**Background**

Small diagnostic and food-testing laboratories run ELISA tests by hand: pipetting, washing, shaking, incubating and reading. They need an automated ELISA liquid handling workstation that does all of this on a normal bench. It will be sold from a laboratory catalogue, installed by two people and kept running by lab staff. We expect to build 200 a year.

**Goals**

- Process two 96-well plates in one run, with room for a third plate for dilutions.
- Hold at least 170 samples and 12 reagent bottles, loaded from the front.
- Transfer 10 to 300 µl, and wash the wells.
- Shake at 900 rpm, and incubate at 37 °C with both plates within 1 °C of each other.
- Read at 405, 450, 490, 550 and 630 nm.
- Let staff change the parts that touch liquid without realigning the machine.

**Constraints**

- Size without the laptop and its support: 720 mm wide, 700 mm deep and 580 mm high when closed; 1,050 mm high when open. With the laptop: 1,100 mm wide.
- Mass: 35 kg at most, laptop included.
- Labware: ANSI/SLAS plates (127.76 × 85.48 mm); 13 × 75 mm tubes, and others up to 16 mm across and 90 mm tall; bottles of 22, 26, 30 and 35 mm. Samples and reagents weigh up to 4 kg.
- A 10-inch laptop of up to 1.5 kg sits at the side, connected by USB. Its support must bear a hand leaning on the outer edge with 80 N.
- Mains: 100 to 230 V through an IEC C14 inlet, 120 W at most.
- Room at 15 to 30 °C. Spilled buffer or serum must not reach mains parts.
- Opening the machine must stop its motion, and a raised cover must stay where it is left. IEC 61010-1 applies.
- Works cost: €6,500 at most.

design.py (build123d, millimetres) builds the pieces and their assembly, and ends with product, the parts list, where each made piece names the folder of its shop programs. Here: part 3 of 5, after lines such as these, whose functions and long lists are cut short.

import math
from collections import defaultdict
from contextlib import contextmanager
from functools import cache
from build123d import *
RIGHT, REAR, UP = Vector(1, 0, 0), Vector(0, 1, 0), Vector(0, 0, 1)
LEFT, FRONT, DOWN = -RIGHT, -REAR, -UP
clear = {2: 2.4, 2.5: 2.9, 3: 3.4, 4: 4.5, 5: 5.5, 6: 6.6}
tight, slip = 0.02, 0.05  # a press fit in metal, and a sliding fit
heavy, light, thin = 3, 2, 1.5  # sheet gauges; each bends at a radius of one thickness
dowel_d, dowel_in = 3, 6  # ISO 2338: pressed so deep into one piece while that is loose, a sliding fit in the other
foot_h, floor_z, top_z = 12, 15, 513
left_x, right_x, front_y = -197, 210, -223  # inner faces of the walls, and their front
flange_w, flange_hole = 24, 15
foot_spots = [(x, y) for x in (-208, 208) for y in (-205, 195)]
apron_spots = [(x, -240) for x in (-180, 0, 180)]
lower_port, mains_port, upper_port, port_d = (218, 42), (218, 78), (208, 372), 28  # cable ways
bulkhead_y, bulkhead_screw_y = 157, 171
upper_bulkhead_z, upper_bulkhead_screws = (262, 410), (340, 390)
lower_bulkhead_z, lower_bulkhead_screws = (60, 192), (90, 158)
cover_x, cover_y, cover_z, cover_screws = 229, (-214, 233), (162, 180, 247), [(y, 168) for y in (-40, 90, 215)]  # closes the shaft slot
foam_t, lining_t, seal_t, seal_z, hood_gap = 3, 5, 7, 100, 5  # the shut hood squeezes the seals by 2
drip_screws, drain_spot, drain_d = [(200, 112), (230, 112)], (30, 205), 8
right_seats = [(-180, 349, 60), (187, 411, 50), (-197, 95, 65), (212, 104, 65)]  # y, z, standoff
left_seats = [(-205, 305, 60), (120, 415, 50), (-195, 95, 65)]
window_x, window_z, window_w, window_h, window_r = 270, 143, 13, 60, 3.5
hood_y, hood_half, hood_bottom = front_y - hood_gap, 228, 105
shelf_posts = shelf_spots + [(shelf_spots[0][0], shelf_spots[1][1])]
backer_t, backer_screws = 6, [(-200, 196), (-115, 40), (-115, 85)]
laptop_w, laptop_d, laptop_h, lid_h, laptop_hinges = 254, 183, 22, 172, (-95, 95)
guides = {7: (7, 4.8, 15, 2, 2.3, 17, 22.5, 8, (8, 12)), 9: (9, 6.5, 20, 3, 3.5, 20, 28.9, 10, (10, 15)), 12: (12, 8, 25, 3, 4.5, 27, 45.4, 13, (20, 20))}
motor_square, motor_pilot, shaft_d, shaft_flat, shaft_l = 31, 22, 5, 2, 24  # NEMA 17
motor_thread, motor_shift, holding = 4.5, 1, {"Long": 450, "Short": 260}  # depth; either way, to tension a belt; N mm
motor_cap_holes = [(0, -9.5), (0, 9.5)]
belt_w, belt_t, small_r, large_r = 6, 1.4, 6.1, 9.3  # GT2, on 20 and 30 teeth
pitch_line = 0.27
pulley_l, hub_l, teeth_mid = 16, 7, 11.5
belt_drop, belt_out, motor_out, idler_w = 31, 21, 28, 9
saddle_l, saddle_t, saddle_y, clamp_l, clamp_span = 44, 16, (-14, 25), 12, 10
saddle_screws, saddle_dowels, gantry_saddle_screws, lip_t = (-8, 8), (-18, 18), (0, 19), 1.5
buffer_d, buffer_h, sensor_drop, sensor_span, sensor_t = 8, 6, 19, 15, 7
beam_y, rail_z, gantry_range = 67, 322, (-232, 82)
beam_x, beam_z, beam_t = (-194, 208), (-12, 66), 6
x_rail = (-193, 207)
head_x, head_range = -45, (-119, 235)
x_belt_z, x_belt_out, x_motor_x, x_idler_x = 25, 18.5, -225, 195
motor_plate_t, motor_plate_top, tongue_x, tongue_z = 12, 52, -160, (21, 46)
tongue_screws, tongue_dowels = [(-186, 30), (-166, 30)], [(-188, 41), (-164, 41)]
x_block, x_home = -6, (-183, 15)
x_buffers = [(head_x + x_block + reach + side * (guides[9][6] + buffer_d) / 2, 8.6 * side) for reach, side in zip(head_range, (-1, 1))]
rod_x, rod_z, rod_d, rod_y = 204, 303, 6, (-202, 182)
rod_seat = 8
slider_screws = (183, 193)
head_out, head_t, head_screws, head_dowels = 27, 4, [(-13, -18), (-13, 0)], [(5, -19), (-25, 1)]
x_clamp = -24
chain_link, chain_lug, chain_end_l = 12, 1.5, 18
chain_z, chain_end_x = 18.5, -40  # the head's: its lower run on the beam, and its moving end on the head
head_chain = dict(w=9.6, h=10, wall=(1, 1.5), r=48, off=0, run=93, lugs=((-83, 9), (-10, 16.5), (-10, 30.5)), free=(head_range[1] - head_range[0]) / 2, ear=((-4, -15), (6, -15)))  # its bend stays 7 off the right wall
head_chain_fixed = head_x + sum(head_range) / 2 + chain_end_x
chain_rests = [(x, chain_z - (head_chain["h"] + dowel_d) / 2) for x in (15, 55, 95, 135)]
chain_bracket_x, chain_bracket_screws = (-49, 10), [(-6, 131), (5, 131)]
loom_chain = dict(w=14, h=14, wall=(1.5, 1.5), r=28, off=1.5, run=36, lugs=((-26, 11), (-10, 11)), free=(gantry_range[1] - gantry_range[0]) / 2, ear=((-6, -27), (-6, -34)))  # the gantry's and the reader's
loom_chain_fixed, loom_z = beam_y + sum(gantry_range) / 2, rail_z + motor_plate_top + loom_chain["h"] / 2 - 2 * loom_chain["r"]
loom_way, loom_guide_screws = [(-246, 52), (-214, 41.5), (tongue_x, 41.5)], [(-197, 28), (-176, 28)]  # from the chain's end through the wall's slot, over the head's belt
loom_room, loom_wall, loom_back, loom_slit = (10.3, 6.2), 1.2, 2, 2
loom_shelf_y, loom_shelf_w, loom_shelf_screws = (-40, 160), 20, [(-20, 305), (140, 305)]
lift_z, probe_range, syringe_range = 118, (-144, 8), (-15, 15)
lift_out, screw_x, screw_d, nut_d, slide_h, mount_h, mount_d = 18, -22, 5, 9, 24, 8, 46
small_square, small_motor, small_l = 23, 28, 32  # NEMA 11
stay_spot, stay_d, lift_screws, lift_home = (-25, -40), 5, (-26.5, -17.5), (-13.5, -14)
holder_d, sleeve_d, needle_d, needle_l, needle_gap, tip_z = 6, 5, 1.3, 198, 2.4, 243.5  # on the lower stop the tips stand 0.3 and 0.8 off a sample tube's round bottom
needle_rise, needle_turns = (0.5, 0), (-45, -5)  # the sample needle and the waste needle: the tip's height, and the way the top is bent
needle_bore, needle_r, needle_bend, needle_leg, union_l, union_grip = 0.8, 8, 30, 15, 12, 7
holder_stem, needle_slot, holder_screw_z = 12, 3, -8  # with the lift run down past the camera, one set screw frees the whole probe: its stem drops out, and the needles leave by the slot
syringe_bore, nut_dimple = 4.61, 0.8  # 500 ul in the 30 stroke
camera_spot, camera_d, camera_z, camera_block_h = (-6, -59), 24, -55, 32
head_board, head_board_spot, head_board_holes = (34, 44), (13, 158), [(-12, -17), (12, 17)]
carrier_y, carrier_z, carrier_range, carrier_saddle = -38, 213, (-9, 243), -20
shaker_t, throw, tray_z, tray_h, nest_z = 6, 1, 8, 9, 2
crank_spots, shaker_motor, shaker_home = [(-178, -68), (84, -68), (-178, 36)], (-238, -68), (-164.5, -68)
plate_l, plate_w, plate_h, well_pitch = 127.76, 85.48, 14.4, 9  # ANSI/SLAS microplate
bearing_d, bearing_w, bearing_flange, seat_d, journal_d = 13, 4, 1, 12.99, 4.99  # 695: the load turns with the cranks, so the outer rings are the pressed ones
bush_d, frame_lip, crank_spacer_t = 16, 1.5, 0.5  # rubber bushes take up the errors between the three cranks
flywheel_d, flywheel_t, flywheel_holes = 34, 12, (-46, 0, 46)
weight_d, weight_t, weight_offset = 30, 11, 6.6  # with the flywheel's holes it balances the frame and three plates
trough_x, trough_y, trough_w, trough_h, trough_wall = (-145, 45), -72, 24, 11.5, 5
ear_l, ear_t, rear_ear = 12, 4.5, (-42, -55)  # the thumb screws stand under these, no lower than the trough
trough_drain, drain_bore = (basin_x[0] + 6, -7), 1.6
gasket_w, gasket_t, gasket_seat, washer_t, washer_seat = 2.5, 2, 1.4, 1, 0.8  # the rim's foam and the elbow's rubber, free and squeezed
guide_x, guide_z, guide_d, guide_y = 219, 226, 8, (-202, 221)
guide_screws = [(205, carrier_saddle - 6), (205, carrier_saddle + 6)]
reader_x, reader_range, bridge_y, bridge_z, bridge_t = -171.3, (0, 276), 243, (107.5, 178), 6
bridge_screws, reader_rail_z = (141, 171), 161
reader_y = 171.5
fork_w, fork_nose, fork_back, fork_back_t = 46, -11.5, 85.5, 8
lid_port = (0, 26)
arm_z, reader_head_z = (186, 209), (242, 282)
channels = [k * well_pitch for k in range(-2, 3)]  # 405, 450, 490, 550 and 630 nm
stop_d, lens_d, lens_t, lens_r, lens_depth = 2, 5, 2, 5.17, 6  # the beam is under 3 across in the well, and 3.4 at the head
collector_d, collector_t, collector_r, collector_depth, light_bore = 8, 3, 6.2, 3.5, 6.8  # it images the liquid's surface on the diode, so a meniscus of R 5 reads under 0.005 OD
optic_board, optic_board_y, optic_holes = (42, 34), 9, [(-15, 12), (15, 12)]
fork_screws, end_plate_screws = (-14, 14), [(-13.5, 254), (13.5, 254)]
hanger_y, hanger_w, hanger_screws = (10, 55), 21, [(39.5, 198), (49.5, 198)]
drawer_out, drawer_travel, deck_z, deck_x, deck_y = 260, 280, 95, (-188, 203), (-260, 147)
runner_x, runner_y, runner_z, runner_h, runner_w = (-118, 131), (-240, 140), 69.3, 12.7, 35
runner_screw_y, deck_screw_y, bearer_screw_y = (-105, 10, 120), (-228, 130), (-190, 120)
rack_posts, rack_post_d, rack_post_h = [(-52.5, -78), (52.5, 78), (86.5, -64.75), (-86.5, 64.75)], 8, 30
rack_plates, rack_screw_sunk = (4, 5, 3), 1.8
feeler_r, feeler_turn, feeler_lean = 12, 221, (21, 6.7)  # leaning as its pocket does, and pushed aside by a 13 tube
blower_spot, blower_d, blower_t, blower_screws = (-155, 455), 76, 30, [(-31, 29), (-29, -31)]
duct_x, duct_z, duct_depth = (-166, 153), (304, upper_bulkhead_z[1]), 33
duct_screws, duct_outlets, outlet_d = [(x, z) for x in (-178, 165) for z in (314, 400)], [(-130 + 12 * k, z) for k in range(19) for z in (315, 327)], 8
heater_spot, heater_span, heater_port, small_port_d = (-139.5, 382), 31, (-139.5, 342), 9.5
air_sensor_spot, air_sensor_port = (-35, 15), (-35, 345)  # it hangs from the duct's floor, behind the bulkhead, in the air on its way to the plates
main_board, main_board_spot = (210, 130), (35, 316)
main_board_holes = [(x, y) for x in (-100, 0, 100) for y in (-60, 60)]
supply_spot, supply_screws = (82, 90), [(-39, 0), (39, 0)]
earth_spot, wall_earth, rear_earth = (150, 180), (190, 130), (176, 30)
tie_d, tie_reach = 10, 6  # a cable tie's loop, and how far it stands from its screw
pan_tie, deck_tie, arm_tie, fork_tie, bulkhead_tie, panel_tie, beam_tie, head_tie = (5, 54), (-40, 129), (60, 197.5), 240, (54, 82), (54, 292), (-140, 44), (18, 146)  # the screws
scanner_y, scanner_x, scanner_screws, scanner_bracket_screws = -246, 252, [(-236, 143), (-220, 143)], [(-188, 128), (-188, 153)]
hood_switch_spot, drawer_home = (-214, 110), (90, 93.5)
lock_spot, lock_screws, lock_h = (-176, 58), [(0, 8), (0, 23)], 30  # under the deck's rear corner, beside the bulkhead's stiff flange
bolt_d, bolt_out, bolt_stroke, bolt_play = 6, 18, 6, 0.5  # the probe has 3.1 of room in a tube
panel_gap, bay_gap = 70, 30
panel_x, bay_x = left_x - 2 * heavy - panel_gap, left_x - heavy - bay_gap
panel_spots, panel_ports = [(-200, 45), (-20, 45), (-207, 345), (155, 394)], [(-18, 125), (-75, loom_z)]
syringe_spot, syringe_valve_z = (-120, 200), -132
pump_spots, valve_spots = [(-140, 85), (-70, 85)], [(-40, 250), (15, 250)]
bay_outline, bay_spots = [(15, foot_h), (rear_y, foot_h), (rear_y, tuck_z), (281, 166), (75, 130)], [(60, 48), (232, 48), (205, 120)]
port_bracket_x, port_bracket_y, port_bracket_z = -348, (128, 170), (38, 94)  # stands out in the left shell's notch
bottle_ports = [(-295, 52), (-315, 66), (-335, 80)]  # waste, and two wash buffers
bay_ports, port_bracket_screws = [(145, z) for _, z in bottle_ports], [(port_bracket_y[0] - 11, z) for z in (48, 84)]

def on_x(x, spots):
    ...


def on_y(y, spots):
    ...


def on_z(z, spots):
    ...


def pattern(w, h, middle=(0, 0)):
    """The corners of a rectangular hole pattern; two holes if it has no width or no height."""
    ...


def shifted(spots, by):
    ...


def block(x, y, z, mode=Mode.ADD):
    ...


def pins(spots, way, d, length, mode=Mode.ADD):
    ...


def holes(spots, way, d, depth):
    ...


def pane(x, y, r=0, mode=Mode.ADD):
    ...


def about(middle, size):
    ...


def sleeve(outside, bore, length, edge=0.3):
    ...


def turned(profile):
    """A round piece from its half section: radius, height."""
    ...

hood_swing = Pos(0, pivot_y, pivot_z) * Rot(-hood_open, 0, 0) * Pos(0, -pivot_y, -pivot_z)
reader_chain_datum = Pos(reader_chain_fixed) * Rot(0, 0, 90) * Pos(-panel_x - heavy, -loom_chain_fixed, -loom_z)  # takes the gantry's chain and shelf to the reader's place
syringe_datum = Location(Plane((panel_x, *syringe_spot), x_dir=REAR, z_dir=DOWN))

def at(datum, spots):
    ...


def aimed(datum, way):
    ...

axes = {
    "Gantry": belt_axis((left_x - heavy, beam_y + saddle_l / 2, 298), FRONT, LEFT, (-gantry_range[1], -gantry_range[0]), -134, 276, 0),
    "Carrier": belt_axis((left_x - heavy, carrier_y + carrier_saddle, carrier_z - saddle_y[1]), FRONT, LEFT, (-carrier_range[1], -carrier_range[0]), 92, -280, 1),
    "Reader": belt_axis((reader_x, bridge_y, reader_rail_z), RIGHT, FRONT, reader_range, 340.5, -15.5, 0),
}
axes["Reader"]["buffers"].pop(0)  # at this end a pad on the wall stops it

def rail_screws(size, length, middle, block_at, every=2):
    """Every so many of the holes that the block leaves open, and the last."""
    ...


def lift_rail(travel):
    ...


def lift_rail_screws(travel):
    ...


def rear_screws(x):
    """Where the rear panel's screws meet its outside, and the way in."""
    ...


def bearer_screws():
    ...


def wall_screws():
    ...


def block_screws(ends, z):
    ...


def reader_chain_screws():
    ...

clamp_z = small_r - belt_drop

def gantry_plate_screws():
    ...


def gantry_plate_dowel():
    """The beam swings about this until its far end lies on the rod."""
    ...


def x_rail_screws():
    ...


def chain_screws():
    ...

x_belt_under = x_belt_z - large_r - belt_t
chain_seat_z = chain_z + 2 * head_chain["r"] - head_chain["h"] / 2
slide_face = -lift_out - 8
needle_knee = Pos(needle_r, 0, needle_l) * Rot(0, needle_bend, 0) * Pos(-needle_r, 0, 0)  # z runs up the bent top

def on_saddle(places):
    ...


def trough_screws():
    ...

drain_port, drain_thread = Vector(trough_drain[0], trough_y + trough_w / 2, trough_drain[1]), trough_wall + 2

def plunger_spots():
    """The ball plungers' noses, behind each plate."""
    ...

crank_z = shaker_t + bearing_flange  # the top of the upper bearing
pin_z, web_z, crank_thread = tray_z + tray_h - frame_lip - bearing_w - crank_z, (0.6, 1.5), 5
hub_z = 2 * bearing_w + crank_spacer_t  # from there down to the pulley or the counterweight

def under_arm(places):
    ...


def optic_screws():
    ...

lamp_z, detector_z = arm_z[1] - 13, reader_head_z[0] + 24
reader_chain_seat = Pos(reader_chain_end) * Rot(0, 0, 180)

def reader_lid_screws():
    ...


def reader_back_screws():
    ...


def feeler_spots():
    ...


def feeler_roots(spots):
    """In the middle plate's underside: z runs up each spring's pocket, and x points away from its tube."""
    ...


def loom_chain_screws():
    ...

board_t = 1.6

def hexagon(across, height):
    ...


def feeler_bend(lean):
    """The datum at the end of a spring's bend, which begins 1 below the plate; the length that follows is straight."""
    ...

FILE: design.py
@cache
def make_probe_sleeve():
    r = (sleeve_d - slip) / 2
    with BuildPart() as tube:  # its taper finds the mouth of a leaning sample tube
        add(turned([(0, 0), (r, 0), (r, -102), (1.5, -110), (0, -110)]))
        holes(on_z(0, pattern(0, needle_gap)), DOWN, needle_d + slip, 110)
    return tube.part


@cache
def make_needle_union():
    return turned([(needle_d / 2, 0), (1.5, 0), (1.5, 3), (2.5, 3), (2.5, union_l), (1.2, union_l), (1.2, union_grip + 1), (0.4, union_grip + 1), (0.4, union_grip), (needle_d / 2, union_grip)])


@cache
def make_syringe_barrel():
    return turned([(syringe_bore / 2, 0), (4.5, 0), (4.5, 48), (5, 48), (5, 56), (3.175, 56), (3.175, 62), (0.5, 62), (0.5, 50), (syringe_bore / 2, 50)])  # 1/4-28 tip


@cache
def make_syringe_plunger():
    return turned([(0, 0), ((holder_d - slip) / 2, 0), ((holder_d - slip) / 2, slide_h - 1), (1.6, slide_h - 1), (1.6, 76), ((syringe_bore - slip) / 2, 76), ((syringe_bore - slip) / 2, 80), (0, 80)])


@cache
def make_syringe_valve():
    with BuildPart() as valve:
        block(about(0, 26), (-30, 0), about(0, 28))
        block(about(0, 44), (-3, 0), about(0, 12))
        pins([(0, -lift_out, -14)], DOWN, 19, 26)
        pins([(-18, -lift_out, 0)], RIGHT, 7, 36)
        holes([(0, -lift_out, 14)], DOWN, 6.35, 7)
        holes(on_y(0, pattern(36, 0)), FRONT, clear[3], 3)
    return valve.part


pump_inlet, pump_outlet = Vector(-8, 31, 17), Vector(8, 31, 17)


@cache
def make_pump():
    with BuildPart() as pump:
        block(about(0, 52), about(0, 16), (0, 3))
        block(about(0, 32), (-14, 22), (0, 32))
        pins([(0, -14, 17)], FRONT, 27, 36)
        pins([pump_inlet - REAR * 9, pump_outlet - REAR * 9], REAR, 3.4, 9)
        holes(on_z(0, pattern(44, 0)), UP, clear[3], 3)
    return pump.part


@cache
def make_wash_pump():
    with BuildPart() as pump:
        block(about(0, 52), about(0, 16), (0, 3))
        block(about(0, 28), (-8, 22), (0, 30))
        pins([(0, -8, 17)], FRONT, 26, 40)
        pins([pump_inlet - REAR * 9, pump_outlet - REAR * 9], REAR, 7, 9)
        holes(on_z(0, pattern(44, 0)), UP, clear[3], 3)
    return pump.part


@cache
def make_valve():
    with BuildPart() as valve:
        block(about(0, 38), about(0, 10), (0, 3))
        block(about(0, 21), about(0, 21), (0, 16))
        pins([(0, 0, 16)], UP, 19, 28)
        pins([(-5, -18, 9), (5, -18, 9), (0, 10, 9)], REAR, 7, 8)  # the fittings of two inlets and the outlet
        holes(on_z(0, pattern(30, 0)), UP, clear[3], 3)
    return valve.part


@cache
def make_bottle_port():
    with BuildPart() as port:
        add(turned([(0, 0), (3, 0), (3, 8), (1.8, 8), (1.8, 13), (2.4, 13), (1.6, 18), (0, 18)]))
        block(about(0, 10), about(0, 10), (-10, 0))
        pins([(0, 0, -6)], RIGHT, 3.6, 14)
        holes([(0, 0, 18)], DOWN, 2, 25)
        holes([(0, 0, -6)], RIGHT, 2, 14)
    return port.part


elbow_stem = washer_seat + trough_wall


@cache
def make_trough_elbow():
    with BuildPart() as elbow:
        pins([(0, 0, 0)], DOWN, 5, elbow_stem)
        hexagon(8, 2)
        pins([(0, 0, 2)], UP, 7, 5)
        pins([(0, 0, 4)], RIGHT, 2.6, 11)
        holes([(0, 0, -elbow_stem)], UP, drain_bore, elbow_stem + 5)
        holes([(0, 0, 4)], RIGHT, drain_bore, 11)
    return elbow.part


@cache
def make_sealing_washer():
    return sleeve(8, 5, washer_t, 0)


# ---- Laptop and labware

@cache
def make_laptop_base():
    with BuildPart() as base:
        with BuildSketch(Plane.XY.offset(3)):
            RectangleRounded(laptop_w, laptop_d, 9)
        extrude(amount=laptop_h - 3)
        chamfer(base.faces().sort_by(Axis.Z)[0].edges(), 6)
        pins(on_z(0, pattern(laptop_w - 40, laptop_d - 40)), UP, 12, 3)
        with Locations((0, 18, laptop_h)), GridLocations(17.5, 15.5, 13, 6):
            Box(15, 13, 3)
        block(about(-8, 62), (-76, -38), (laptop_h - 0.6, laptop_h), Mode.SUBTRACT)
        pins([(-laptop_w / 2 + 4, laptop_d / 2 - 8, laptop_h)], RIGHT, 14, laptop_w - 8)
        holes([(laptop_w / 2 - 4, laptop_d / 2 - 8, laptop_h)], LEFT, 11, 1)  # the power button stands in this
        pins([(laptop_w / 2 - 5, laptop_d / 2 - 8, laptop_h)], RIGHT, 8, 1)
        holes(on_x(laptop_w / 2, [(-70, 14), (-58, 14)]), LEFT, 3.6, 10)
        knuckles = [(x - 12.2, laptop_d / 2 - 8, laptop_h) for x in laptop_hinges]
        holes(knuckles, RIGHT, 14.4, 24.4)
        pins(knuckles, RIGHT, 6, 24.4)
    return base.part


@cache
def make_laptop_lid():
    with BuildPart() as lid:
        with BuildSketch(Plane.XZ):
            pane(about(0, laptop_w), (1, lid_h), 8)
        extrude(amount=4, both=True)
        holes([(-laptop_w / 2, 0, 0)], RIGHT, 14, laptop_w)
        knuckles = [(x - 12, 0, 0) for x in laptop_hinges]
        pins(knuckles, RIGHT, 14, 24)
        holes(knuckles, RIGHT, 6, 24)
        block(about(0, 212), (-4, -3), (28, 152), Mode.SUBTRACT)
        block(about(0, 216), (-3.4, -2.4), (26, 154), Mode.SUBTRACT)
        holes([(0, -4, 162)], REAR, 5, 1)
    return lid.part


@cache
def make_laptop_screen():
    with BuildPart() as screen:
        block(about(0, 216), (-3.4, -2.4), (26, 154))
    return screen.part


@cache
def make_microplate():
    with BuildPart() as plate:
        with BuildSketch():
            RectangleRounded(plate_l, plate_w, 3.2)
        extrude(amount=6)
        with BuildSketch():
            RectangleRounded(plate_l - 4, plate_w - 4, 2)
        extrude(amount=plate_h)
        with Locations((0, 0, plate_h)), GridLocations(well_pitch, well_pitch, 12, 8):
            Cylinder(3.45, 2 * 11, mode=Mode.SUBTRACT)
    return plate.part


@cache
def make_sample_tube():
    with BuildPart() as tube:  # 13 x 75
        with BuildSketch(Plane.XZ):
            with BuildLine():
                RadiusArc((0, -6.5), (6.5, 0), -6.5)
                Polyline((6.5, 0), (6.5, 68.5), (5.6, 68.5), (5.6, 0))
                RadiusArc((5.6, 0), (0, -5.6), 5.6)
                Line((0, -5.6), (0, -6.5))
            make_face()
        revolve(axis=Axis.Z)
    return tube.part


@cache
def make_tube_cap():
    return turned([(0, -5), (5.4, -5), (5.65, -4), (5.6, -3), (5.6, 0), (7, 0), (7, 7), (6, 8), (0, 8)])


@cache
def make_reagent_bottle():
    return turned([(0, 0), (12, 0), (13, 1), (13, 72), (9, 76), (10.5, 76), (10.5, 87), (9.5, 88), (0, 88), (0, 86), (8, 86), (8, 74.5), (12, 71), (12, 1.5), (0, 1.5)])


@cache
def make_rinse_cup():
    return turned([(0, 0), (13, 0), (13, 70), (10, 73), (10, 100), (8.5, 100), (3, 84), (3, 20), (0, 20)])


# ---- Where each copy goes, in the order of assembly
# Set screws and the screws on the moving links go in with medium threadlocker where they touch only metal; near acrylic, acetal or ABS they go in dry.

places, bodies, joins, order = defaultdict(list), defaultdict(list, frame=[]), [], []
steps = [order]
joints, couples, stops, loops, drives = [], [], [], [], []
standard = {"Cap screw": "ISO4762", "Button screw": "ISO7380", "Flat screw": "ISO10642", "Set screw": "ISO4026", "Nut": "ISO4032",
            "Clinch nut": "CLINCH", "Clinch standoff": "STANDOFF", "Clinch stud": "STUD", "Washer": "ISO7089", "Dowel": "ISO2338"}
ties, saddles = {}, {}


def listed(vector):
    return [round(value, 4) for value in Vector(vector)]


def facing(spot, way):
    return Location(Plane(spot, z_dir=way))


class Link:
    """A body and the datum from which its copies are placed. A way is the direction in which a piece goes in."""

    def __init__(self, body, datum=Location()):
        self.body, self.datum = body, datum

    def on(self, datum=Location(), body=None):
        return Link(body or self.body, self.datum * datum)

    def point(self, spot):
        return listed(at(self.datum, [spot])[0])

    def way(self, way):
        return listed(aimed(self.datum, way))

    def put(self, piece, spots=Location(), way=None, travel=30, join=None, **words):
        """Places copies; without a way they go in with the step before. join: the copy that holds them, and how."""
        names = []
        for spot in spots if isinstance(spots, list) else [spots]:
            places[piece].append(self.datum * spot)
            names.append(f"{piece}-{len(places[piece])}")
        bodies[self.body] += names
        if way is not None:
            steps[-1].append({"put": list(names), "from": self.way(-way), "travel": travel})
        elif words:
            steps[-1].append({"put": list(names), **words})
        else:
            steps[-1][-1]["put"] += names
        if join:
            joins.extend([name, holder, join[1]] for name, holder in zip(names, join[0] if isinstance(join[0], list) else [join[0]] * len(names)))
        return names if isinstance(spots, list) else names[0]

    def screw(self, piece, spots, way, sunk=1):
        """Screws whose heads bear at the spots."""
        return self.put(piece, [facing(spot, -way) for spot in spots], way, float(piece.rpartition("x")[2]) + sunk)

    def clinch(self, piece, spots, way, sheet):
        """Nuts, standoffs and studs pressed into a sheet at the spots."""
        return self.put(piece, [facing(spot, -way if "nut" in piece else way) for spot in spots], way, 22, (sheet, "press"))

    def dowel(self, spots, way, holder, piece="Dowel 3x10", how="press"):
        """Dowels in the holder's face at the spots."""
        return self.put(piece, [facing(spot + way * dowel_in, -way) for spot in spots], way, 14, (holder, how))

    @contextmanager
    def aside(self, name, way=None, travel=None, path=None):
        """What is put inside this is built on the bench, and goes in as one. path: its moves, from its place outward."""
        steps.append([])
        yield
        group = steps.pop()
        moves = {"path": [self.way(move) for move in path]} if path else {"from": self.way(-way), "travel": travel}
        steps[-1] += [{"group": name, "steps": group}, {"put": ["@" + name], **moves}]

    def joint(self, name, kind, moves, spot, axis, **words):
        joints.append({"name": name, "type": kind, "on": self.body, "moves": moves, "at": self.point(spot), "axis": self.way(axis), **words})


frame = Link("frame")
drawer = Link("drawer", Pos(0, -drawer_out, 0))
gantry = Link("gantry", Pos(0, beam_y, rail_z))
head = gantry.on(Pos(head_x, 0, 0), "head")
carrier = Link("carrier", Pos(0, carrier_y, carrier_z))
reader = Link("reader", Pos(reader_x, reader_y, 0))
hood = Link("hood", hood_swing * Pos(0, hood_y, 0))

def fit_tie(name, link, spot, along, out, screw="Button screw M3x5"):
    """Takes the pull of a lead that moves. spot: of its screw; along: the way in which the lead runs through it."""
    seat = link.on(Location(Plane(spot, x_dir=along, z_dir=out)))
    seat.put("Cable tie", way=DOWN, travel=10)
    seat.screw(screw, [Vector(0, 0, 2)], DOWN)
    ties[name] = seat.on(Pos(-tie_reach, 0, 2.5 + tie_d / 2))


def fit_earth(link, turns):
    """Lugs on a stud, each between two toothed washers and under a nut of its own. The link's datum lies on the sheet, which is left bare there."""
    z = 0
    for turn in turns:
        for piece, t in (("Toothed washer", 0.5), ("Earth lug", 0.8), ("Toothed washer", 0.5), ("Nut M4", 3.2)):
            link.put(piece, Pos(0, 0, z) * Rot(0, 0, turn), DOWN, 15)
            z += t


def screw_motor(link, z, way, screw):
    """Screws and washers in the holes that let a motor shift."""
    spots = on_z(z, pattern(motor_square, motor_square))
    link.put("Washer M3", [facing(spot, -way) for spot in spots], way, 5)
    link.screw(screw, [spot - way * 0.5 for spot in spots], way)


def peak_pull(kind, r):
    return round(0.9 * holding[kind] / (r + pitch_line))


def fit_sensor(link, spot, along, out, piece="Home sensor", screw="Button screw M3x10"):
    seat = link.on(Location(Plane(spot, x_dir=along, z_dir=out)))
    seat.put(piece, way=DOWN, travel=12)
    seat.screw(screw, on_z(sensor_t, pattern(sensor_span, 0)), DOWN)


def fit_buffers(link, spots, way):
    names = link.put("Buffer", [facing(spot, -way) for spot in spots], way, 10)
    link.screw("Button screw M3x10", [spot - way * buffer_h for spot in spots], way)
    return names


def fit_stepper(link, name, kind, way, turn=0):
    """The link's datum lies on the motor's face, z along its shaft. turn: of its plug."""
    case = link.put(f"{kind} stepper", Rot(0, 0, turn), way, shaft_l + 2)
    rotor = link.on(body=f"{name} rotor").put(f"{kind} stepper rotor")
    return case, rotor


def fit_pulley(link, piece, way):
    pulley = link.put(piece, way=way, travel=shaft_l)
    link.screw("Set screw M3x4", [Vector(shaft_flat + 4, 0, hub_l / 2)], LEFT)
    return pulley


def fit_idler(link, name, size, way):
    link.put(f"{size} idler race", way=way, travel=12)
    link.joint(f"{name} idler", "hinge", f"{name} idler", (0, 0, 0), UP)
    return link.on(body=f"{name} idler").put(f"{size} idler")


def belt_drive(link, name, motor, pulley, idler, belt, clamp, r, sense):
    """Motor and idler turn with the slide that the belt is clamped to."""
    # The belts are endless, and are looped on with the motor's mount loose
    couples.append({"follows": f"{name} rotor", "drive": name, "ratio": sense * math.degrees(1 / (r + pitch_line)), "between": [pulley, clamp], "belt": belt})
    couples.append({"follows": f"{name} idler", "drive": f"{name} rotor", "between": [idler, pulley], "belt": belt})


def fit_belt_axis(title, plate_t, kind, sign, travel, rated, speed):
    """Rail, saddle, motor, idler and belt. sign: whether the joint counts along the axis' own x or against it."""
    axis, name = axes[title], title.lower()
    fixed = frame.on(axis["datum"])
    moving = fixed.on(body=name)
    fixed.put(f"{title} rail", Pos(axis["middle"], 0, 0), DOWN, 20)
    runner = moving.put(f"{title} block")
    fixed.screw("Cap screw M3x8", [Vector(x, 0, guides[12][1] - guides[12][4]) for x in rail_screws(12, axis["length"], axis["middle"], 0)], DOWN)
    buffers = fit_buffers(fixed, on_z(0, axis["buffers"]), DOWN)
    fit_sensor(fixed, (*axis["home"], 0), RIGHT, UP)
    top = guides[12][7]
    if title == "Gantry":
        with moving.aside("gantry saddle", DOWN, 20):
            gantry.dowel(on_y(0, [gantry_plate_dowel()]), REAR, moving.put("Gantry saddle", Pos(0, 0, top), DOWN))
    else:
        saddles[name] = moving.put("Slide saddle", Pos(0, 0, top), DOWN, 20)
    moving.screw("Cap screw M3x10", on_z(top + 7, pattern(*guides[12][8])), DOWN)
    shaft = fixed.on(Pos(axis["motor"], -belt_drop, 0) * Rot(0, 0, 0 if title == "Reader" else 180))
    with shaft.aside(f"{name} motor", DOWN, 30):
        shaft.put("Motor mount", way=DOWN)
        motor = fit_stepper(shaft.on(Pos(0, 0, motor_out) * Rot(180, 0, 0)), name, kind, UP, 90 if title == "Reader" else 0)
        shaft.screw("Cap screw M3x10", on_z(motor_out - 6, pattern(motor_square, motor_square)), UP, motor_out)
        pulley = fit_pulley(shaft.on(Pos(0, 0, belt_out - teeth_mid), f"{name} rotor"), "Small pulley", UP)
    shaft.screw("Button screw M4x10" if plate_t == heavy else "Button screw M4x12", on_z(-plate_t, pattern(0, motor_square)), UP)
    shaft.joint(f"{name} rotor", "hinge", f"{name} rotor", (0, 0, belt_out), UP)
    post = fixed.on(Pos(axis["idler"], -belt_drop, 0))
    post.put("Idler post", way=DOWN)
    post.screw("Button screw M5x10" if plate_t == heavy else "Button screw M5x12", [Vector(0, 0, -plate_t)], UP)
    idler = fit_idler(post.on(Pos(0, 0, belt_out)), name, "Small", DOWN)
    post.screw("Button screw M5x16", [Vector(0, 0, belt_out + idler_w / 2)], DOWN)
    belt = fixed.put(f"{title} belt", Pos((axis["motor"] + axis["idler"]) / 2, -belt_drop, belt_out), in_place="wound")
    clamp = moving.put("Belt clamp", Location(Plane((0, clamp_z, belt_out), x_dir=RIGHT, z_dir=FRONT)), DOWN, 20)
    moving.screw("Button screw M3x8", on_y(clamp_z - light, pattern(0, clamp_span, (0, belt_out))), REAR)
    fixed.joint(name, "slide", name, (0, 0, top / 2), RIGHT * sign, range=list(travel))
    belt_drive(fixed, name, motor, pulley, idler, belt, clamp, small_r, -sign)
    drives.append({"joint": name, "by": list(motor), "rated": rated, "peak": peak_pull(kind, small_r), "speed": speed, "brake": False})
    return runner, buffers[::sign]


def fit_lift(fixed, title, travel, lead, plate_t, rated, speed, on_slide=None, on_mount=None):
    """Rail, slide, foot and screw motor on a plate. on_slide and on_mount fit what those two carry."""
    name, length = title.lower(), lift_rail(travel)
    middle = -travel[1] - slide_h / 2
    moving, rail_plane = fixed.on(Pos(0, 0, middle), name), Location(Plane((0, 0, 0), x_dir=UP, z_dir=FRONT))
    fixed.put(f"{title} rail", Pos(0, 0, -length / 2) * rail_plane, REAR, 12)
    moving.put(f"{title} block", rail_plane)
    fixed.screw("Cap screw M2x6", on_y(guides[7][4] - guides[7][1], lift_rail_screws(travel)), REAR)
    fit_sensor(fixed, (lift_home[0], 0, lift_home[1]), UP, FRONT)
    slide = moving.put("Lift slide", way=REAR)
    moving.screw("Cap screw M2x20", on_y(slide_face, pattern(*guides[7][8][::-1])), REAR)
    foot = fixed.put("Lift foot", Pos(0, 0, -length - mount_h), REAR)
    fixed.screw("Button screw M3x10", on_y(plate_t, [(x, -length - mount_h / 2) for x in lift_screws]), FRONT)
    if on_slide:
        on_slide(moving.on(Pos(0, -lift_out, -slide_h / 2)))
    with fixed.aside(f"{name} motor", DOWN, length + mount_h):
        mount = fixed.put("Lift mount", way=DOWN)
        if on_mount:
            on_mount(mount)
        spindle = fixed.on(Pos(screw_x, -lift_out, mount_h) * Rot(180, 0, 0))
        case = spindle.put(f"{title} motor", way=UP, travel=length + 20)
        rotor = spindle.on(body=f"{name} rotor").put(f"{title} screw")
        nut = moving.put(f"{title} nut", Pos(screw_x, -lift_out, -4))
        fixed.screw("Cap screw M2.5x8", on_z(3, pattern(small_square, small_square, (screw_x, -lift_out))), UP)
    fixed.screw("Button screw M3x8" if plate_t > heavy else "Button screw M3x6", on_y(plate_t, [(x, mount_h / 2) for x in lift_screws]), FRONT)
    moving.screw("Set screw M3x4", [Vector(screw_x, nut_dimple - lift_out - nut_d / 2 - 4, 4)], REAR, 4)
    fixed.joint(name, "slide", name, (0, -lift_out, middle), UP, range=list(travel))
    fixed.joint(f"{name} rotor", "hinge", f"{name} rotor", (screw_x, -lift_out, 0), UP)
    couples.append({"follows": f"{name} rotor", "drive": name, "ratio": -360 / lead, "between": [rotor, nut], "unit": True})
    drives.append({"joint": name, "by": [case, rotor], "rated": rated, "peak": 1.5 * rated, "speed": speed, "brake": False})
    stop_at(name, travel, slide, (foot, mount))
    return moving


def stop_at(name, travel, mover, ends):
    stops.extend({"joint": name, "at": value, "between": [mover, end]} for value, end in zip(travel, ends))


def fit_rear_nuts(x, wall):
    for spots, way in rear_screws(x):
        frame.clinch("Clinch nut M4", [spot + way * (light + heavy) for spot in spots], -way, wall)


def fit_loom_chain(link, screw):
    face = panel_x + heavy
    link.put("Loom shelf", way=LEFT)
    link.screw(screw, on_x(face + light, loom_shelf_screws), LEFT)
    link.put("Loom chain", Pos(face, loom_chain_fixed, loom_z) * Rot(0, 0, 90), LEFT)
    link.screw(screw, on_x(face + chain_lug, loom_chain_screws()), LEFT)


def build_chassis():
    pan = frame.put("Base pan", Pos(0, 0, foot_h), DOWN)
    frame.clinch("Clinch nut M4", on_z(foot_h, wall_screws() + bearer_screws()), UP, pan)
    frame.clinch("Clinch nut M3", on_z(foot_h, [pan_tie]), UP, pan)
    frame.clinch("Clinch stud M4x12", on_z(foot_h, [earth_spot]), UP, pan)
    frame.clinch("Clinch stud M4x10", on_z(floor_z, foot_spots), DOWN, pan)
    fit_earth(frame.on(Pos(*earth_spot, floor_z)), (0,))
    frame.put("Rubber foot", [Pos(x, y, foot_h) for x, y in foot_spots], UP, 10)
    with frame.aside("left wall", DOWN, 40):
        wall = frame.put("Left wall", way=DOWN)
        frame.clinch("Clinch stud M4x12", on_x(left_x, panel_spots + bay_spots), LEFT, wall)
        fit_rear_nuts(left_x - heavy + flange_hole, wall)
    with frame.aside("right wall", DOWN, 40):
        wall = frame.put("Right wall", way=DOWN)
        frame.clinch("Clinch standoff M3x10", on_x(right_x, shifted(main_board_holes, main_board_spot)), RIGHT, wall)
        frame.clinch("Clinch stud M4x12", on_x(right_x, [seat[:2] for seat in right_seats] + [wall_earth]), RIGHT, wall)
        fit_rear_nuts(right_x + heavy - flange_hole, wall)
        side = frame.on(Location(Plane.YZ.offset(right_x + heavy)))
        fit_earth(side.on(Pos(wall_earth)), (180,))
        side.put("Shelf backer", way=DOWN)
        side.screw("Button screw M4x8", on_z(-heavy, backer_screws), UP)
        side.put("Shelf post", [Pos(*spot, backer_t) for spot in shelf_posts], DOWN)
        side.screw("Button screw M6x20", on_z(-heavy, shelf_posts), UP)
    frame.screw("Button screw M4x8", on_z(floor_z + heavy, wall_screws()), DOWN)
    fit_sensor(frame, (hood_switch_spot[0], front_y + heavy, hood_switch_spot[1]), UP, REAR, "Hood switch")
    frame.put("Grommet", facing((left_x, *upper_port), RIGHT), in_place="opened")
    frame.put("Grommet", [facing((right_x, *port), LEFT) for port in (lower_port, mains_port, upper_port)], in_place="opened")
    with frame.aside("front panel", DOWN, 60):
        panel = frame.put("Front panel", way=DOWN)
        frame.clinch("Clinch nut M4", on_z(floor_z + light, apron_spots), DOWN, panel)
    frame.screw("Button screw M4x8", on_z(foot_h, apron_spots), UP)
    with frame.aside("lower bulkhead", DOWN, 400):
        sheet = fit_bulkhead("Lower bulkhead", lower_bulkhead_screws)
        back = bulkhead_y + light
        frame.clinch("Clinch nut M3", on_y(back, pattern(sensor_span, 0, drawer_home)), FRONT, sheet)
        frame.clinch("Clinch nut M3", on_y(bulkhead_y, reader_chain_screws() + [bulkhead_tie]), REAR, sheet)
        fit_sensor(frame, (drawer_home[0], bulkhead_y, drawer_home[1]), RIGHT, FRONT, screw="Button screw M3x12")
        fit_loom_chain(frame.on(reader_chain_datum), "Button screw M3x6")
        fit_tie("to reader", frame, *on_y(back, [bulkhead_tie]), UP, REAR, "Button screw M3x6")
    screw_bulkhead(lower_bulkhead_screws)
    frame.put("Drip tray", way=RIGHT, travel=10)
    frame.screw("Button screw M3x5", on_x(right_x - thin, drip_screws), RIGHT)
    fit_tie("to drawer", frame, (*pan_tie, floor_z), FRONT, UP, "Button screw M3x8")


def build_reader():
    pad = frame.put("Bumper", facing((left_x, bridge_y - 8, reader_rail_z + 8), LEFT), LEFT, 10, ("Left wall-1", "glue"))
    with frame.aside("reader bridge", FRONT, 120):
        frame.put("Reader bridge", way=DOWN)
        runner, buffers = fit_belt_axis("Reader", bridge_t, "Short", 1, reader_range, 23, 50)
    stop_at("reader", reader_range, runner, (pad, buffers[0]))
    for x, way in ((left_x - heavy, RIGHT), (right_x + heavy, LEFT)):
        frame.screw("Button screw M3x10", on_x(x, [(bridge_y + bridge_t / 2, z) for z in bridge_screws]), way)
    reader.dowel(on_z(arm_z[0], under_arm(saddle_dowels)), DOWN, saddles["reader"], how="glue")
    with reader.aside("reader arm", DOWN, 60):
        arm = reader.put("Reader arm", way=DOWN)
        reader.put("Lens", [Pos(x, 0, arm_z[1] - lens_depth) for x in channels], DOWN, 8, (arm, "glue"))
        reader.put("Filter", [Pos(x, 0, arm_z[1] - 2.5) for x in channels], DOWN, 6, (arm, "glue"))
        reader.put("Board spacer", [Pos(x, y, lamp_z - 5) for x, y in optic_screws()], UP, 12)
        reader.put("Lamp board", Pos(0, optic_board_y, lamp_z - 5 - board_t), UP, 12)
        reader.screw("Button screw M3x12", on_z(lamp_z - 5 - board_t, optic_screws()), UP)
        fit_tie("reader arm", reader, (fork_w / 2, *arm_tie), FRONT, RIGHT, "Button screw M3x6")
        reader.put("Chain hanger", way=LEFT)
        reader.screw("Button screw M3x8", on_x(fork_w / 2 + heavy, hanger_screws), LEFT)
        fit_chain_end(reader.on(reader_chain_seat), "Loom chain end", loom_chain, "Button screw M3x5")
    reader.screw("Cap screw M4x20", on_z(arm_z[1] - 10, under_arm(saddle_screws)), DOWN)
    with reader.aside("reader head", FRONT, 100):
        housing = reader.put("Reader head", way=DOWN)
        reader.put("Collecting lens", [facing((x, 0, reader_head_z[0] + collector_depth), DOWN) for x in channels], UP, 6, (housing, "glue"))
        reader.put("Board spacer", [Pos(x, y, detector_z - 7) for x, y in optic_screws()], DOWN)
        reader.put("Detector board", Pos(0, optic_board_y, detector_z - 2 + board_t) * Rot(0, 180, 0), DOWN)
        reader.screw("Button screw M3x12", on_z(detector_z - 2 + board_t, optic_screws()), DOWN)
        reader.put("Reader end plate", Pos(0, fork_nose, 0), REAR)
        reader.screw("Cap screw M3x6", on_y(fork_nose, end_plate_screws), REAR)
        reader.put("Reader lid", Pos(0, 0, reader_head_z[1]), DOWN)
        reader.put("Small grommet", Pos(*lid_port, reader_head_z[1] + thin), in_place="opened")
        back, front = on_z(reader_head_z[1] + thin, reader_lid_screws())
        reader.screw("Button screw M3x6", [back], DOWN)
        fit_tie("detector", reader, front, FRONT, UP, "Button screw M3x8")
        reader.put("Reader back", Pos(0, fork_back, 0), FRONT)
        reader.screw("Button screw M4x16", on_y(fork_back + fork_back_t, reader_back_screws()[1::2]), FRONT)
        fit_tie("reader back", reader, (fork_w / 2, fork_back + fork_back_t / 2, fork_tie), DOWN, RIGHT, "Button screw M3x6")
    reader.screw("Button screw M4x16", on_y(fork_back + fork_back_t, reader_back_screws()[::2]), FRONT)


def fit_bulkhead(piece, screws):
    sheet = frame.put(piece, Pos(0, bulkhead_y, 0), DOWN)
    for x, way in ((left_x + light, LEFT), (right_x - light, RIGHT)):
        frame.clinch("Clinch nut M3", on_x(x, [(bulkhead_screw_y, z) for z in screws]), way, sheet)
    return sheet


def screw_bulkhead(screws):
    for x, way in ((left_x - heavy, RIGHT), (right_x + heavy, LEFT)):
        frame.screw("Button screw M3x8", on_x(x, [(bulkhead_screw_y, z) for z in screws]), way)


def build_incubator():
    back = bulkhead_y + light
    inside, outside = back + duct_depth - light, back + duct_depth
    with frame.aside("upper bulkhead", DOWN, 180):
        sheet = fit_bulkhead("Upper bulkhead", upper_bulkhead_screws)
        with frame.aside("heater duct", FRONT, 100):
            duct = frame.put("Air duct", Pos(0, back, 0), DOWN)
            frame.clinch("Clinch nut M4", on_y(outside, shifted(blower_screws, blower_spot)), FRONT, duct)
            frame.clinch("Clinch nut M3", on_y(back + light, duct_screws), FRONT, duct)
            floor = Vector(air_sensor_spot[0], back + air_sensor_spot[1], duct_z[0] - light)
            frame.clinch("Clinch nut M4", [floor], DOWN, duct)
            frame.put("Air sensor", Pos(floor + UP * 2), DOWN, 16)
            frame.put("Panel grommet", [facing(spot, REAR) for spot in on_y(outside, [heater_port, air_sensor_port])], in_place="opened")
            frame.put("Heater", Pos(heater_spot[0], inside, heater_spot[1]), REAR, 40)
            frame.screw("Button screw M3x6", on_y(outside, pattern(heater_span, 0, heater_spot)), FRONT)
            frame.put("Blower", Pos(blower_spot[0], inside, blower_spot[1]), REAR, 40)
            frame.screw("Button screw M4x10", on_y(inside - 4, shifted(blower_screws, blower_spot)), REAR)
        frame.screw("Button screw M3x6", on_y(bulkhead_y, duct_screws), REAR)
        frame.put("Bulkhead foam", Location(Plane.XZ.offset(-bulkhead_y)), REAR, 20, (sheet, "glue"))
    screw_bulkhead(upper_bulkhead_screws)


def fit_round_guide(piece, block_piece, x, ends, z, wall, way, buffer=None):
    """A rod, shut in between two blocks; way: from the wall's far face into the blocks."""
    with frame.aside(piece.lower(), -way, 30):
        rod = frame.put(piece, facing((x, ends[0] - rod_seat, z), REAR), DOWN)
        if buffer:  # backs up the far end of the beam
            frame.put(buffer, facing((x, ends[0], z), REAR), REAR, 45, (rod, "press"))
        for y, into in zip(ends, (REAR, FRONT)):
            frame.put(block_piece, Location(Plane(Vector(x, y, z) - into * 10, x_dir=-way, z_dir=into)), into, 12)
    frame.screw("Button screw M3x10", on_x(wall, block_screws(ends, z)), way, 20)


def build_wall_axes():
    stop_at("carrier", carrier_range, *fit_belt_axis("Carrier", heavy, "Long", -1, carrier_range, 47, 100))
    stop_at("gantry", gantry_range, *fit_belt_axis("Gantry", heavy, "Long", -1, gantry_range, 50, 250))
    fit_round_guide("Gantry rod", "Rod block", rod_x, rod_y, rod_z, right_x + heavy, LEFT, "Rod buffer")


def fit_crank(link, piece, base):
    """The link's datum lies on top of the two bearings, whose flanges lie on the base's two faces."""
    for spot, way in ((Pos(0, 0, -bearing_w), DOWN), (Pos(0, 0, -bearing_w) * Rot(180, 0, 0), UP)):
        link.on(body="carrier").put("Flanged outer", spot, way, 8, (base, "press"))
        link.put("Flanged inner", spot)
    link.put(piece, way=DOWN)
    if piece == "Idle crank":
        link.screw("Button screw M3x4", [Vector(0, 0, -2 * bearing_w)], UP)
    else:
        link.put("Crank spacer", Pos(0, 0, -hub_z), UP, 20)


def build_carrier():
    tray = carrier.on(Pos(throw, 0, tray_z), "plate frame")
    cranks = [carrier.on(Pos(x, y, crank_z), f"crank {k + 1}") for k, (x, y) in enumerate(crank_spots)]
    low, seat = cranks[0].on(Pos(0, 0, -hub_z - pulley_l)), tray_h - frame_lip - bearing_w
    with carrier.aside("shaker", LEFT, 500):
        base = carrier.put("Shaker base", way=DOWN)
        fit_sensor(carrier, (*shaker_home, 0), REAR, DOWN)
        for link, piece in zip(cranks, ("Drive crank", "Weight crank", "Idle crank")):
            fit_crank(link, piece, base)
        driven = fit_pulley(low, "Small pulley", UP)
        weight = cranks[1].on(Pos(0, 0, -hub_z - weight_t))
        weight.put("Counterweight", Pos(-weight_offset, 0, 0), UP, 15)
        weight.screw("Set screw M3x6", [Vector(shaft_flat + 6, 0, hub_l / 2)], LEFT)
        with carrier.aside("trough", UP, 15):
            trough = carrier.put("Waste trough", way=DOWN)
            carrier.put("Trough gasket", Pos(0, 0, -gasket_seat), DOWN, 5, (trough, "glue"))
            port = carrier.on(Location(Plane(drain_port, x_dir=LEFT, z_dir=REAR)))
            port.put("Sealing washer", way=DOWN, travel=5)
            port.put("Trough elbow", Pos(0, 0, washer_seat), DOWN, 8)
        carrier.put("Trough screw", [facing(spot, DOWN) for spot in on_z(-ear_t, trough_screws())], UP, 12)
        with tray.aside("plate frame", DOWN, 20):
            plate_frame = tray.put("Plate frame", way=DOWN)
            for link, (x, y) in zip(cranks, crank_spots):
                bush = tray.put("Bearing bush", Pos(x, y, seat), UP, 10, (plate_frame, "press"))
                tray.put("Bearing outer", Pos(x, y, seat), UP, 10, (bush, "press"))
                link.put("Bearing inner", Pos(throw, 0, pin_z))
            tray.put("Ball plunger", [facing(spot, FRONT) for spot in plunger_spots()], FRONT, 10)
        for link in cranks:
            link.screw("Button screw M3x4", [Vector(throw, 0, pin_z + bearing_w)], DOWN)
        carrier.put("Carrier slider", Pos(0, carrier_saddle, shaker_t), DOWN)
        carrier.screw("Button screw M3x20", on_z(shaker_t + 14, guide_screws), DOWN)
    carrier.dowel(on_z(0, on_saddle(saddle_dowels)), DOWN, saddles["carrier"], how="glue")
    carrier.screw("Button screw M4x12", on_z(shaker_t, on_saddle(saddle_screws)), DOWN)
    low.put("Flywheel", Pos(0, 0, hub_l - 0.5 - flywheel_t), UP, 10)
    low.screw("Set screw M3x10", [Vector(0, -16.5, hub_l / 2)], REAR)
    shaft = carrier.on(Pos(*shaker_motor, 0) * Rot(0, 0, 180))
    motor = fit_stepper(shaft.on(Pos(0, 0, shaker_t) * Rot(180, 0, 0)), "shaker", "Short", UP)
    screw_motor(shaft, 0, UP, "Button screw M3x10")
    fit_tie("carrier", carrier, (*shifted(motor_cap_holes, shaker_motor)[1], shaker_t + short_motor), REAR, UP)
    hub = crank_z - hub_z - pulley_l
    driver = fit_pulley(shaft.on(Pos(0, 0, hub), "shaker rotor"), "Small pulley", UP)
    belt = carrier.put("Shaker belt", Pos((shaker_motor[0] + crank_spots[0][0]) / 2, shaker_motor[1], hub + teeth_mid), in_place="wound")
    fit_round_guide("Carrier shaft", "Shaft block", guide_x, guide_y, guide_z, right_x, RIGHT)
    shaft.joint("shaker rotor", "hinge", "shaker rotor", (0, 0, 0), UP)
    for link, name in zip(cranks, ("shaker", "second crank", "third crank")):
        link.on(body="carrier").joint(name, "hinge", link.body, (0, 0, -bearing_w), UP)
    pin = (throw, 0, pin_z + bearing_w / 2)
    cranks[0].joint("plate frame", "hinge", "plate frame", pin, UP)
    loops.extend({"between": ["plate frame", link.body], "at": link.point(pin), "axis": [0, 0, 1]} for link in cranks[1:])
    couples.append({"follows": "shaker rotor", "drive": "shaker", "between": [driver, driven], "belt": belt})
    drives.append({"joint": "shaker", "by": list(motor), "rated": 0.1, "peak": 0.2, "speed": 5400, "brake": False})
    return tray


def build_head():
    rail_plane = Location(Plane.XZ)
    beam = gantry.put("Cross beam", way=DOWN)
    gantry.dowel(on_y(0, tongue_dowels), REAR, beam)
    gantry.dowel(on_y(0, chain_rests), REAR, beam, "Dowel 3x14")
    gantry.put("Head rail", Pos(sum(x_rail) / 2, 0, 0) * rail_plane, REAR, 12)
    runner = head.put("Head block", Pos(x_block, 0, 0) * rail_plane)
    gantry.screw("Cap screw M3x8", on_y(guides[9][4] - guides[9][1], [(x, 0) for x in x_rail_screws()]), REAR)
    stop_at("head", head_range, runner, fit_buffers(gantry, on_y(0, x_buffers), REAR))
    fit_sensor(gantry, (x_home[0], 0, x_home[1]), RIGHT, FRONT)
    gantry.put("Cable chain", Pos(head_chain_fixed, 0, chain_z), REAR)
    gantry.screw("Button screw M3x6", on_y(-chain_lug, chain_screws()), REAR)
    fit_tie("beam", gantry, *on_y(0, [beam_tie]), RIGHT, FRONT, "Button screw M3x8")
    post = gantry.on(Pos(x_idler_x, 0, x_belt_z) * rail_plane)
    post.put("Idler spacer", way=DOWN)
    idler = fit_idler(post.on(Pos(0, 0, x_belt_out)), "head", "Large", DOWN)
    post.screw("Button screw M5x30", [Vector(0, 0, x_belt_out + idler_w / 2)], DOWN)
    with head.aside("head carriage", REAR, 30):
        head.dowel(on_y(-head_out, head_dowels), REAR, head.put("Head carriage", way=REAR))
    head.screw("Cap screw M3x10", on_y(9.5 - head_out, pattern(*guides[9][8], (x_block, 0))), REAR)
    gantry.joint("head", "slide", "head", (head_x + x_block, -5, 0), RIGHT, range=list(head_range))
    return idler


def fit_chain_end(link, piece, chain, screw):
    link.put(piece, way=DOWN, travel=10)
    link.screw(screw, on_z(chain["wall"][1] - chain["h"] / 2, chain["ear"]), DOWN)


def build_probe():
    lift = head.on(Pos(0, -head_out - head_t, lift_z))

    def fit_probe(probe):
        """A spare of its own: the needles are bonded on the bench, where a gauge sets their tips from the holder's shoulder and key."""
        with probe.aside("probe", path=[DOWN * (holder_stem + 0.5), FRONT * 40]):
            probe.put("Probe holder", way=DOWN)
            tube = probe.put("Probe sleeve", Pos(0, 0, -26), UP, 22)
            probe.screw("Set screw M2x4", [Vector(0, (slip - sleeve_d) / 2 - 4, -35)], REAR)
            for k, (x, y) in enumerate(pattern(0, needle_gap)):
                needle = probe.on(Pos(x, y, tip_z + needle_rise[k] - probe.point((0, 0, 0))[2]) * Rot(0, 0, needle_turns[k]))
                with needle.aside(f"needle {k + 1}", DOWN, needle_l):
                    steel = needle.put("Needle", way=DOWN, join=(tube, "glue"))
                    needle.on(needle_knee).put("Needle union", Pos(0, 0, needle_leg - union_grip), DOWN, 10, (steel, "crimp"))
        probe.screw("Set screw M3x4", [Vector(holder_d / 2 + 4, 0, slide_h / 2 + holder_screw_z)], LEFT, 4)

    def fit_stay_and_camera(mount):
        """The rod is pressed into the loose mount; its other end only slips into the foot."""
        lift.put("Stay rod", Pos(*stay_spot, 2 - lift_rail(probe_range) - mount_h), UP, 12, (mount, "press"))
        seat = lift.on(Pos(0, 0, camera_z))
        with seat.aside("camera", UP, lift_rail(probe_range)):
            seat.put("Camera block", way=DOWN)
            seat.put("Camera", Pos(*camera_spot, 6), DOWN, 35)
            seat.screw("Set screw M3x6", [Vector(camera_spot[0] + camera_d / 2 + 6, camera_spot[1], camera_block_h / 2)], LEFT)
        seat.screw("Set screw M3x6", [Vector(stay_spot[0], stay_spot[1] + stay_d / 2 + 6, camera_block_h / 2)], FRONT)

    head.put("Head plate", Pos(0, -head_out - head_t, 0), REAR)
    face = -head_out - head_t
    spots = shifted(head_board_holes, head_board_spot)
    head.put("Board spacer", [facing(spot, FRONT) for spot in on_y(face, spots)], REAR, 10)
    head.put("Head board", Pos(head_board_spot[0], face - 5, head_board_spot[1]) * Location(Plane.XZ), REAR, 10)
    head.screw("Button screw M3x10", on_y(face - 5 - board_t, spots), REAR)
    fit_lift(lift, "Probe", probe_range, 10, head_t, 10, 150, fit_probe, fit_stay_and_camera)
    fit_tie("head", head, *on_y(-head_out, [head_tie]), DOWN, REAR, "Button screw M3x6")
    head.put("Chain bracket", way=FRONT)
    head.screw("Button screw M3x6", on_y(heavy - head_out, chain_bracket_screws), FRONT)
    fit_chain_end(head.on(Pos(chain_end_x, 0, chain_seat_z + head_chain["h"] / 2)), "Cable chain end", head_chain, "Button screw M3x5")


def build_gantry():
    with gantry.aside("beam", DOWN, 160):
        idler = build_head()
    gantry.put("Motor plate", path=[[0, -6, 0], [-100, 0, 0]])
    gantry.put("Beam slider", Pos(0, beam_t / 2, 0), RIGHT)
    gantry.screw("Button screw M3x18", [Vector(x, beam_t / 2, -26) for x in slider_screws], UP)
    gantry.screw("Button screw M4x18", on_y(-motor_plate_t, tongue_screws), REAR)
    gantry.screw("Button screw M4x20", on_y(-motor_plate_t, gantry_plate_screws()), REAR)
    shaft = gantry.on(Pos(x_motor_x, 0, x_belt_z) * Location(Plane.XZ))
    with shaft.aside("head motor", UP, 30):
        motor = fit_stepper(shaft, "head", "Short", UP)
        pulley = fit_pulley(shaft.on(Pos(0, 0, x_belt_out - teeth_mid), "head rotor"), "Large pulley", DOWN)
    screw_motor(shaft, motor_plate_t, DOWN, "Button screw M3x16")
    fit_chain_end(gantry.on(Pos(panel_x + heavy, 0, motor_plate_top + loom_chain["h"] / 2) * Rot(0, 0, 90)), "Loom chain end", loom_chain, "Button screw M3x6")
    gantry.put("Loom guide", Pos(0, -motor_plate_t, 0), REAR)
    gantry.put("Button screw M3x8", [facing(spot, FRONT) for spot in on_y(-motor_plate_t - loom_back, loom_guide_screws)], path=[[0, -20, 0], [20, 0, 0]])
    shaft.joint("head rotor", "hinge", "head rotor", (0, 0, x_belt_out), UP)
    belt = gantry.put("Head belt", Pos((x_motor_x + x_idler_x) / 2, -x_belt_out, x_belt_z) * Location(Plane.XZ), in_place="wound")
    clamp = head.put("Belt clamp", Pos(x_clamp, -x_belt_out, x_belt_under + belt_t), REAR)
    head.screw("Button screw M3x8", on_z(x_belt_under + belt_t + light, pattern(0, clamp_span, (x_clamp, -x_belt_out))), DOWN)
    belt_drive(gantry, "head", motor, pulley, idler, belt, clamp, large_r, 1)
    drives.append({"joint": "head", "by": list(motor), "rated": 20, "peak": peak_pull("Short", large_r), "speed": 300, "brake": False})
    with head.aside("lift", REAR, 60):
        build_probe()
    head.screw("Button screw M4x16", on_y(-head_out - head_t, head_screws), REAR)


def build_fluidics():
    frame.put(f"Standoff M4x{panel_gap}", [facing(spot, LEFT) for spot in on_x(left_x - heavy, panel_spots)], RIGHT, 12)
    with frame.aside("fluidics", RIGHT, 40):
        panel = frame.put("Fluidics panel", way=DOWN)
        frame.clinch("Clinch stud M4x12", on_x(panel_x + heavy, [seat[:2] for seat in left_seats]), LEFT, panel)
        fit_tie("to carrier", frame, (panel_x + heavy, *panel_tie), FRONT, RIGHT)
        fit_loom_chain(frame, "Button screw M3x5")
        frame.put("Grommet", [facing(spot, LEFT) for spot in on_x(panel_x, panel_ports)], in_place="opened")
        lift = frame.on(syringe_datum)
        plunger = fit_lift(lift, "Syringe", syringe_range, 2, heavy, 30, 12)
        with lift.aside("syringe", UP, 80):
            lift.put("Syringe valve", Pos(0, 0, syringe_valve_z), REAR)
            lift.put("Syringe barrel", Pos(0, -lift_out, syringe_valve_z + 14 + 56) * Rot(180, 0, 0), DOWN, 10)
            plunger.put("Syringe plunger", Pos(0, -lift_out, slide_h / 2 - 1) * Rot(180, 0, 0))
        lift.screw("Button screw M3x6", on_y(-3, pattern(36, 0, (0, syringe_valve_z))), REAR)
        plunger.screw("Set screw M3x4", [Vector(holder_d / 2 + 4, -lift_out, holder_screw_z)], LEFT, 4)
        for piece, spots, span in (("Wash pump", pump_spots[:1], 44), ("Pump", pump_spots[1:], 44), ("Valve", valve_spots, 30)):
            frame.put(piece, [Location(Plane(spot, x_dir=FRONT, z_dir=LEFT)) for spot in on_x(panel_x, spots)], RIGHT)
            frame.screw("Button screw M3x6", on_x(panel_x - 3, [screw for spot in spots for screw in pattern(span, 0, spot)]), RIGHT)
    frame.screw("Button screw M4x8", on_x(panel_x, panel_spots), RIGHT)
    frame.put(f"Standoff M4x{bay_gap}", [facing(spot, LEFT) for spot in on_x(left_x - heavy, bay_spots)], RIGHT, 12)
    with frame.aside("bottle bay", RIGHT, 30):
        panel = frame.put("Bottle bay panel", way=DOWN)
        frame.clinch("Clinch nut M3", on_x(bay_x, port_bracket_screws), LEFT, panel)
        frame.put("Panel grommet", [facing(spot, RIGHT) for spot in on_x(bay_x, bay_ports)], in_place="opened")
        with frame.aside("port bracket", RIGHT, 20):
            frame.put("Port bracket", way=DOWN)
            frame.put("Bottle port", [Location(Plane(spot, x_dir=RIGHT, z_dir=FRONT)) for spot in on_y(port_bracket_y[0] + light, bottle_ports)], FRONT, 20)
            frame.put("Nut M6", [facing(spot, FRONT) for spot in on_y(port_bracket_y[0], bottle_ports)], REAR, 20)
        frame.screw("Button screw M3x6", on_x(bay_x - 2 * light, port_bracket_screws), RIGHT)
    frame.screw("Button screw M4x8", on_x(bay_x - light, bay_spots), RIGHT)


def build_electrics():
    skin = right_x + heavy
    side = frame.on(Location(Plane.YZ.offset(skin)))
    side.put("Power supply", Pos(*supply_spot, 0), DOWN)
    side.screw("Button screw M3x6", on_z(-heavy, shifted(supply_screws, supply_spot)), UP)
    side.put("Main board", Pos(*main_board_spot, 10 - heavy), DOWN)
    side.screw("Button screw M3x6", on_z(10 - heavy + board_t, shifted(main_board_holes, main_board_spot)), DOWN)
    with frame.aside("scanner", LEFT, 30):
        frame.put("Scanner bracket", way=DOWN)
        frame.put("Scanner", Pos(scanner_x, scanner_y, window_z), LEFT)
        frame.screw("Button screw M3x6", on_x(scanner_x - light, scanner_screws), RIGHT)
    frame.screw("Button screw M3x5", on_x(skin + light, scanner_bracket_screws), LEFT)
    frame.put("Shaft cover", way=LEFT, travel=90)
    side.screw("Button screw M3x5", on_z(light, cover_screws), DOWN)
    frame.put("Wall foam", Location(Plane.YZ.offset(right_x - foam_t)), RIGHT, 10, ("Right wall-1", "glue"))

def fit_rack(spot, floor, middle, top, middle_t, filled=None):
    """Three plates on four pairs of posts; two holes of the lowest go over the deck's pins."""
    rack = drawer.on(Pos(*spot, deck_z))
    under, over = rack_plates[0] + rack_post_h, rack_plates[0] + rack_post_h + middle_t
    centre = rack.put(middle, Pos(0, 0, under), DOWN)
    if filled is not None:
        fit_feelers(rack.on(Pos(0, 0, under)), centre, filled)
    rack.put("Rack post", [Pos(x, y, rack_plates[0]) for x, y in rack_posts], UP)
    bottom = rack.put(floor, way=UP)
    rack.screw("Button screw M3x10", on_z(rack_screw_sunk, rack_posts), UP, 3)
    rack.screw("Set screw M3x20", on_z(under + middle_t / 2 + 10, rack_posts), DOWN)
    rack.put("Rack post", [Pos(x, y, over) for x, y in rack_posts], DOWN, 12)
    lid = rack.put(top, Pos(0, 0, over + rack_post_h), DOWN)
    rack.put("Rack screw", [Pos(x, y, over + rack_post_h + rack_plates[2]) for x, y in rack_posts], DOWN, 12)
    joins.append([bottom, "Deck-1", "rests"])
    return rack, bottom, lid


def fit_feelers(rack, plate, filled):
    """A spring leans under each hole; a tube pushes its magnet aside, over a Hall switch. Epoxy keys into the turns at both ends of each coil."""
    for piece, lean, pushed in zip(("Feeler spring", "Pushed feeler spring"), feeler_lean, (False, True)):
        roots = feeler_roots([spot for k, spot in enumerate(feeler_spots()) if (k in filled) == pushed])
        if roots:
            springs = rack.put(piece, roots, aimed(roots[0], UP), 6, (plate, "glue"))
            datum, rest = feeler_bend(lean)
            ends = [root * datum * Pos(0, 0, -rest) for root in roots]
            rack.put("Feeler magnet", ends, aimed(ends[0], UP), 5, (springs, "glue"))


loaded = [{0: None, 8: None, 1: None, 2: "Red", 3: "Orange", 4: "White", 5: "Yellow", 6: None}, {1: None, 2: None, 3: None}, {}]  # tubes and their caps, by hole
bottles, cups = (3, 4, 5, 6, 11), (14, 15)


def build_drawer():
    for x in runner_x:
        with frame.aside(f"bearer {x}", DOWN, 20):
            bearer = frame.put("Slide bearer", Pos(x, 0, floor_z), DOWN)
            frame.clinch("Clinch nut M4", [Vector(x, y, runner_z - light) for y in runner_screw_y], UP, bearer)
    frame.screw("Button screw M4x8", on_z(floor_z + light, bearer_screws()), DOWN)
    for x in runner_x:
        frame.put("Runner outer", Pos(x, 0, runner_z), DOWN, 20)
        drawer.put("Runner inner", Pos(x, 0, runner_z))
    frame.screw("Button screw M4x6", [Vector(x, y, runner_z + 1.2) for x in runner_x for y in runner_screw_y], DOWN)
    travel = (drawer_out - drawer_travel, drawer_out)
    frame.joint("drawer", "slide", "drawer", (runner_x[0], runner_y[0] + 60, runner_z + 6), REAR, range=list(travel), holds_by=["Runner inner-1", "Runner outer-1"])
    stop_at("drawer", travel, "Runner inner-1", ("Runner outer-1", "Runner outer-1"))
    lock = frame.on(Pos(lock_spot[0], bulkhead_y, lock_spot[1]))
    lock.put("Drawer lock", way=REAR)
    lock.on(body="lock bolt").put("Lock bolt")
    lock.screw("Button screw M3x6", on_y(light, lock_screws), FRONT)
    frame.joint("drawer lock", "slide", "lock bolt", (lock_spot[0], bulkhead_y - bolt_out, lock_spot[1] + lock_h - 8), UP, range=[0, bolt_stroke], after={"drawer": drawer_out})
    stop_at("drawer lock", (0, bolt_stroke), "Lock bolt-1", ("Drawer lock-1", "Drawer lock-1"))
    drives.append({"joint": "drawer lock", "by": ["Drawer lock-1", "Lock bolt-1"], "rated": 1.5, "peak": 1.5, "speed": 100, "brake": False})
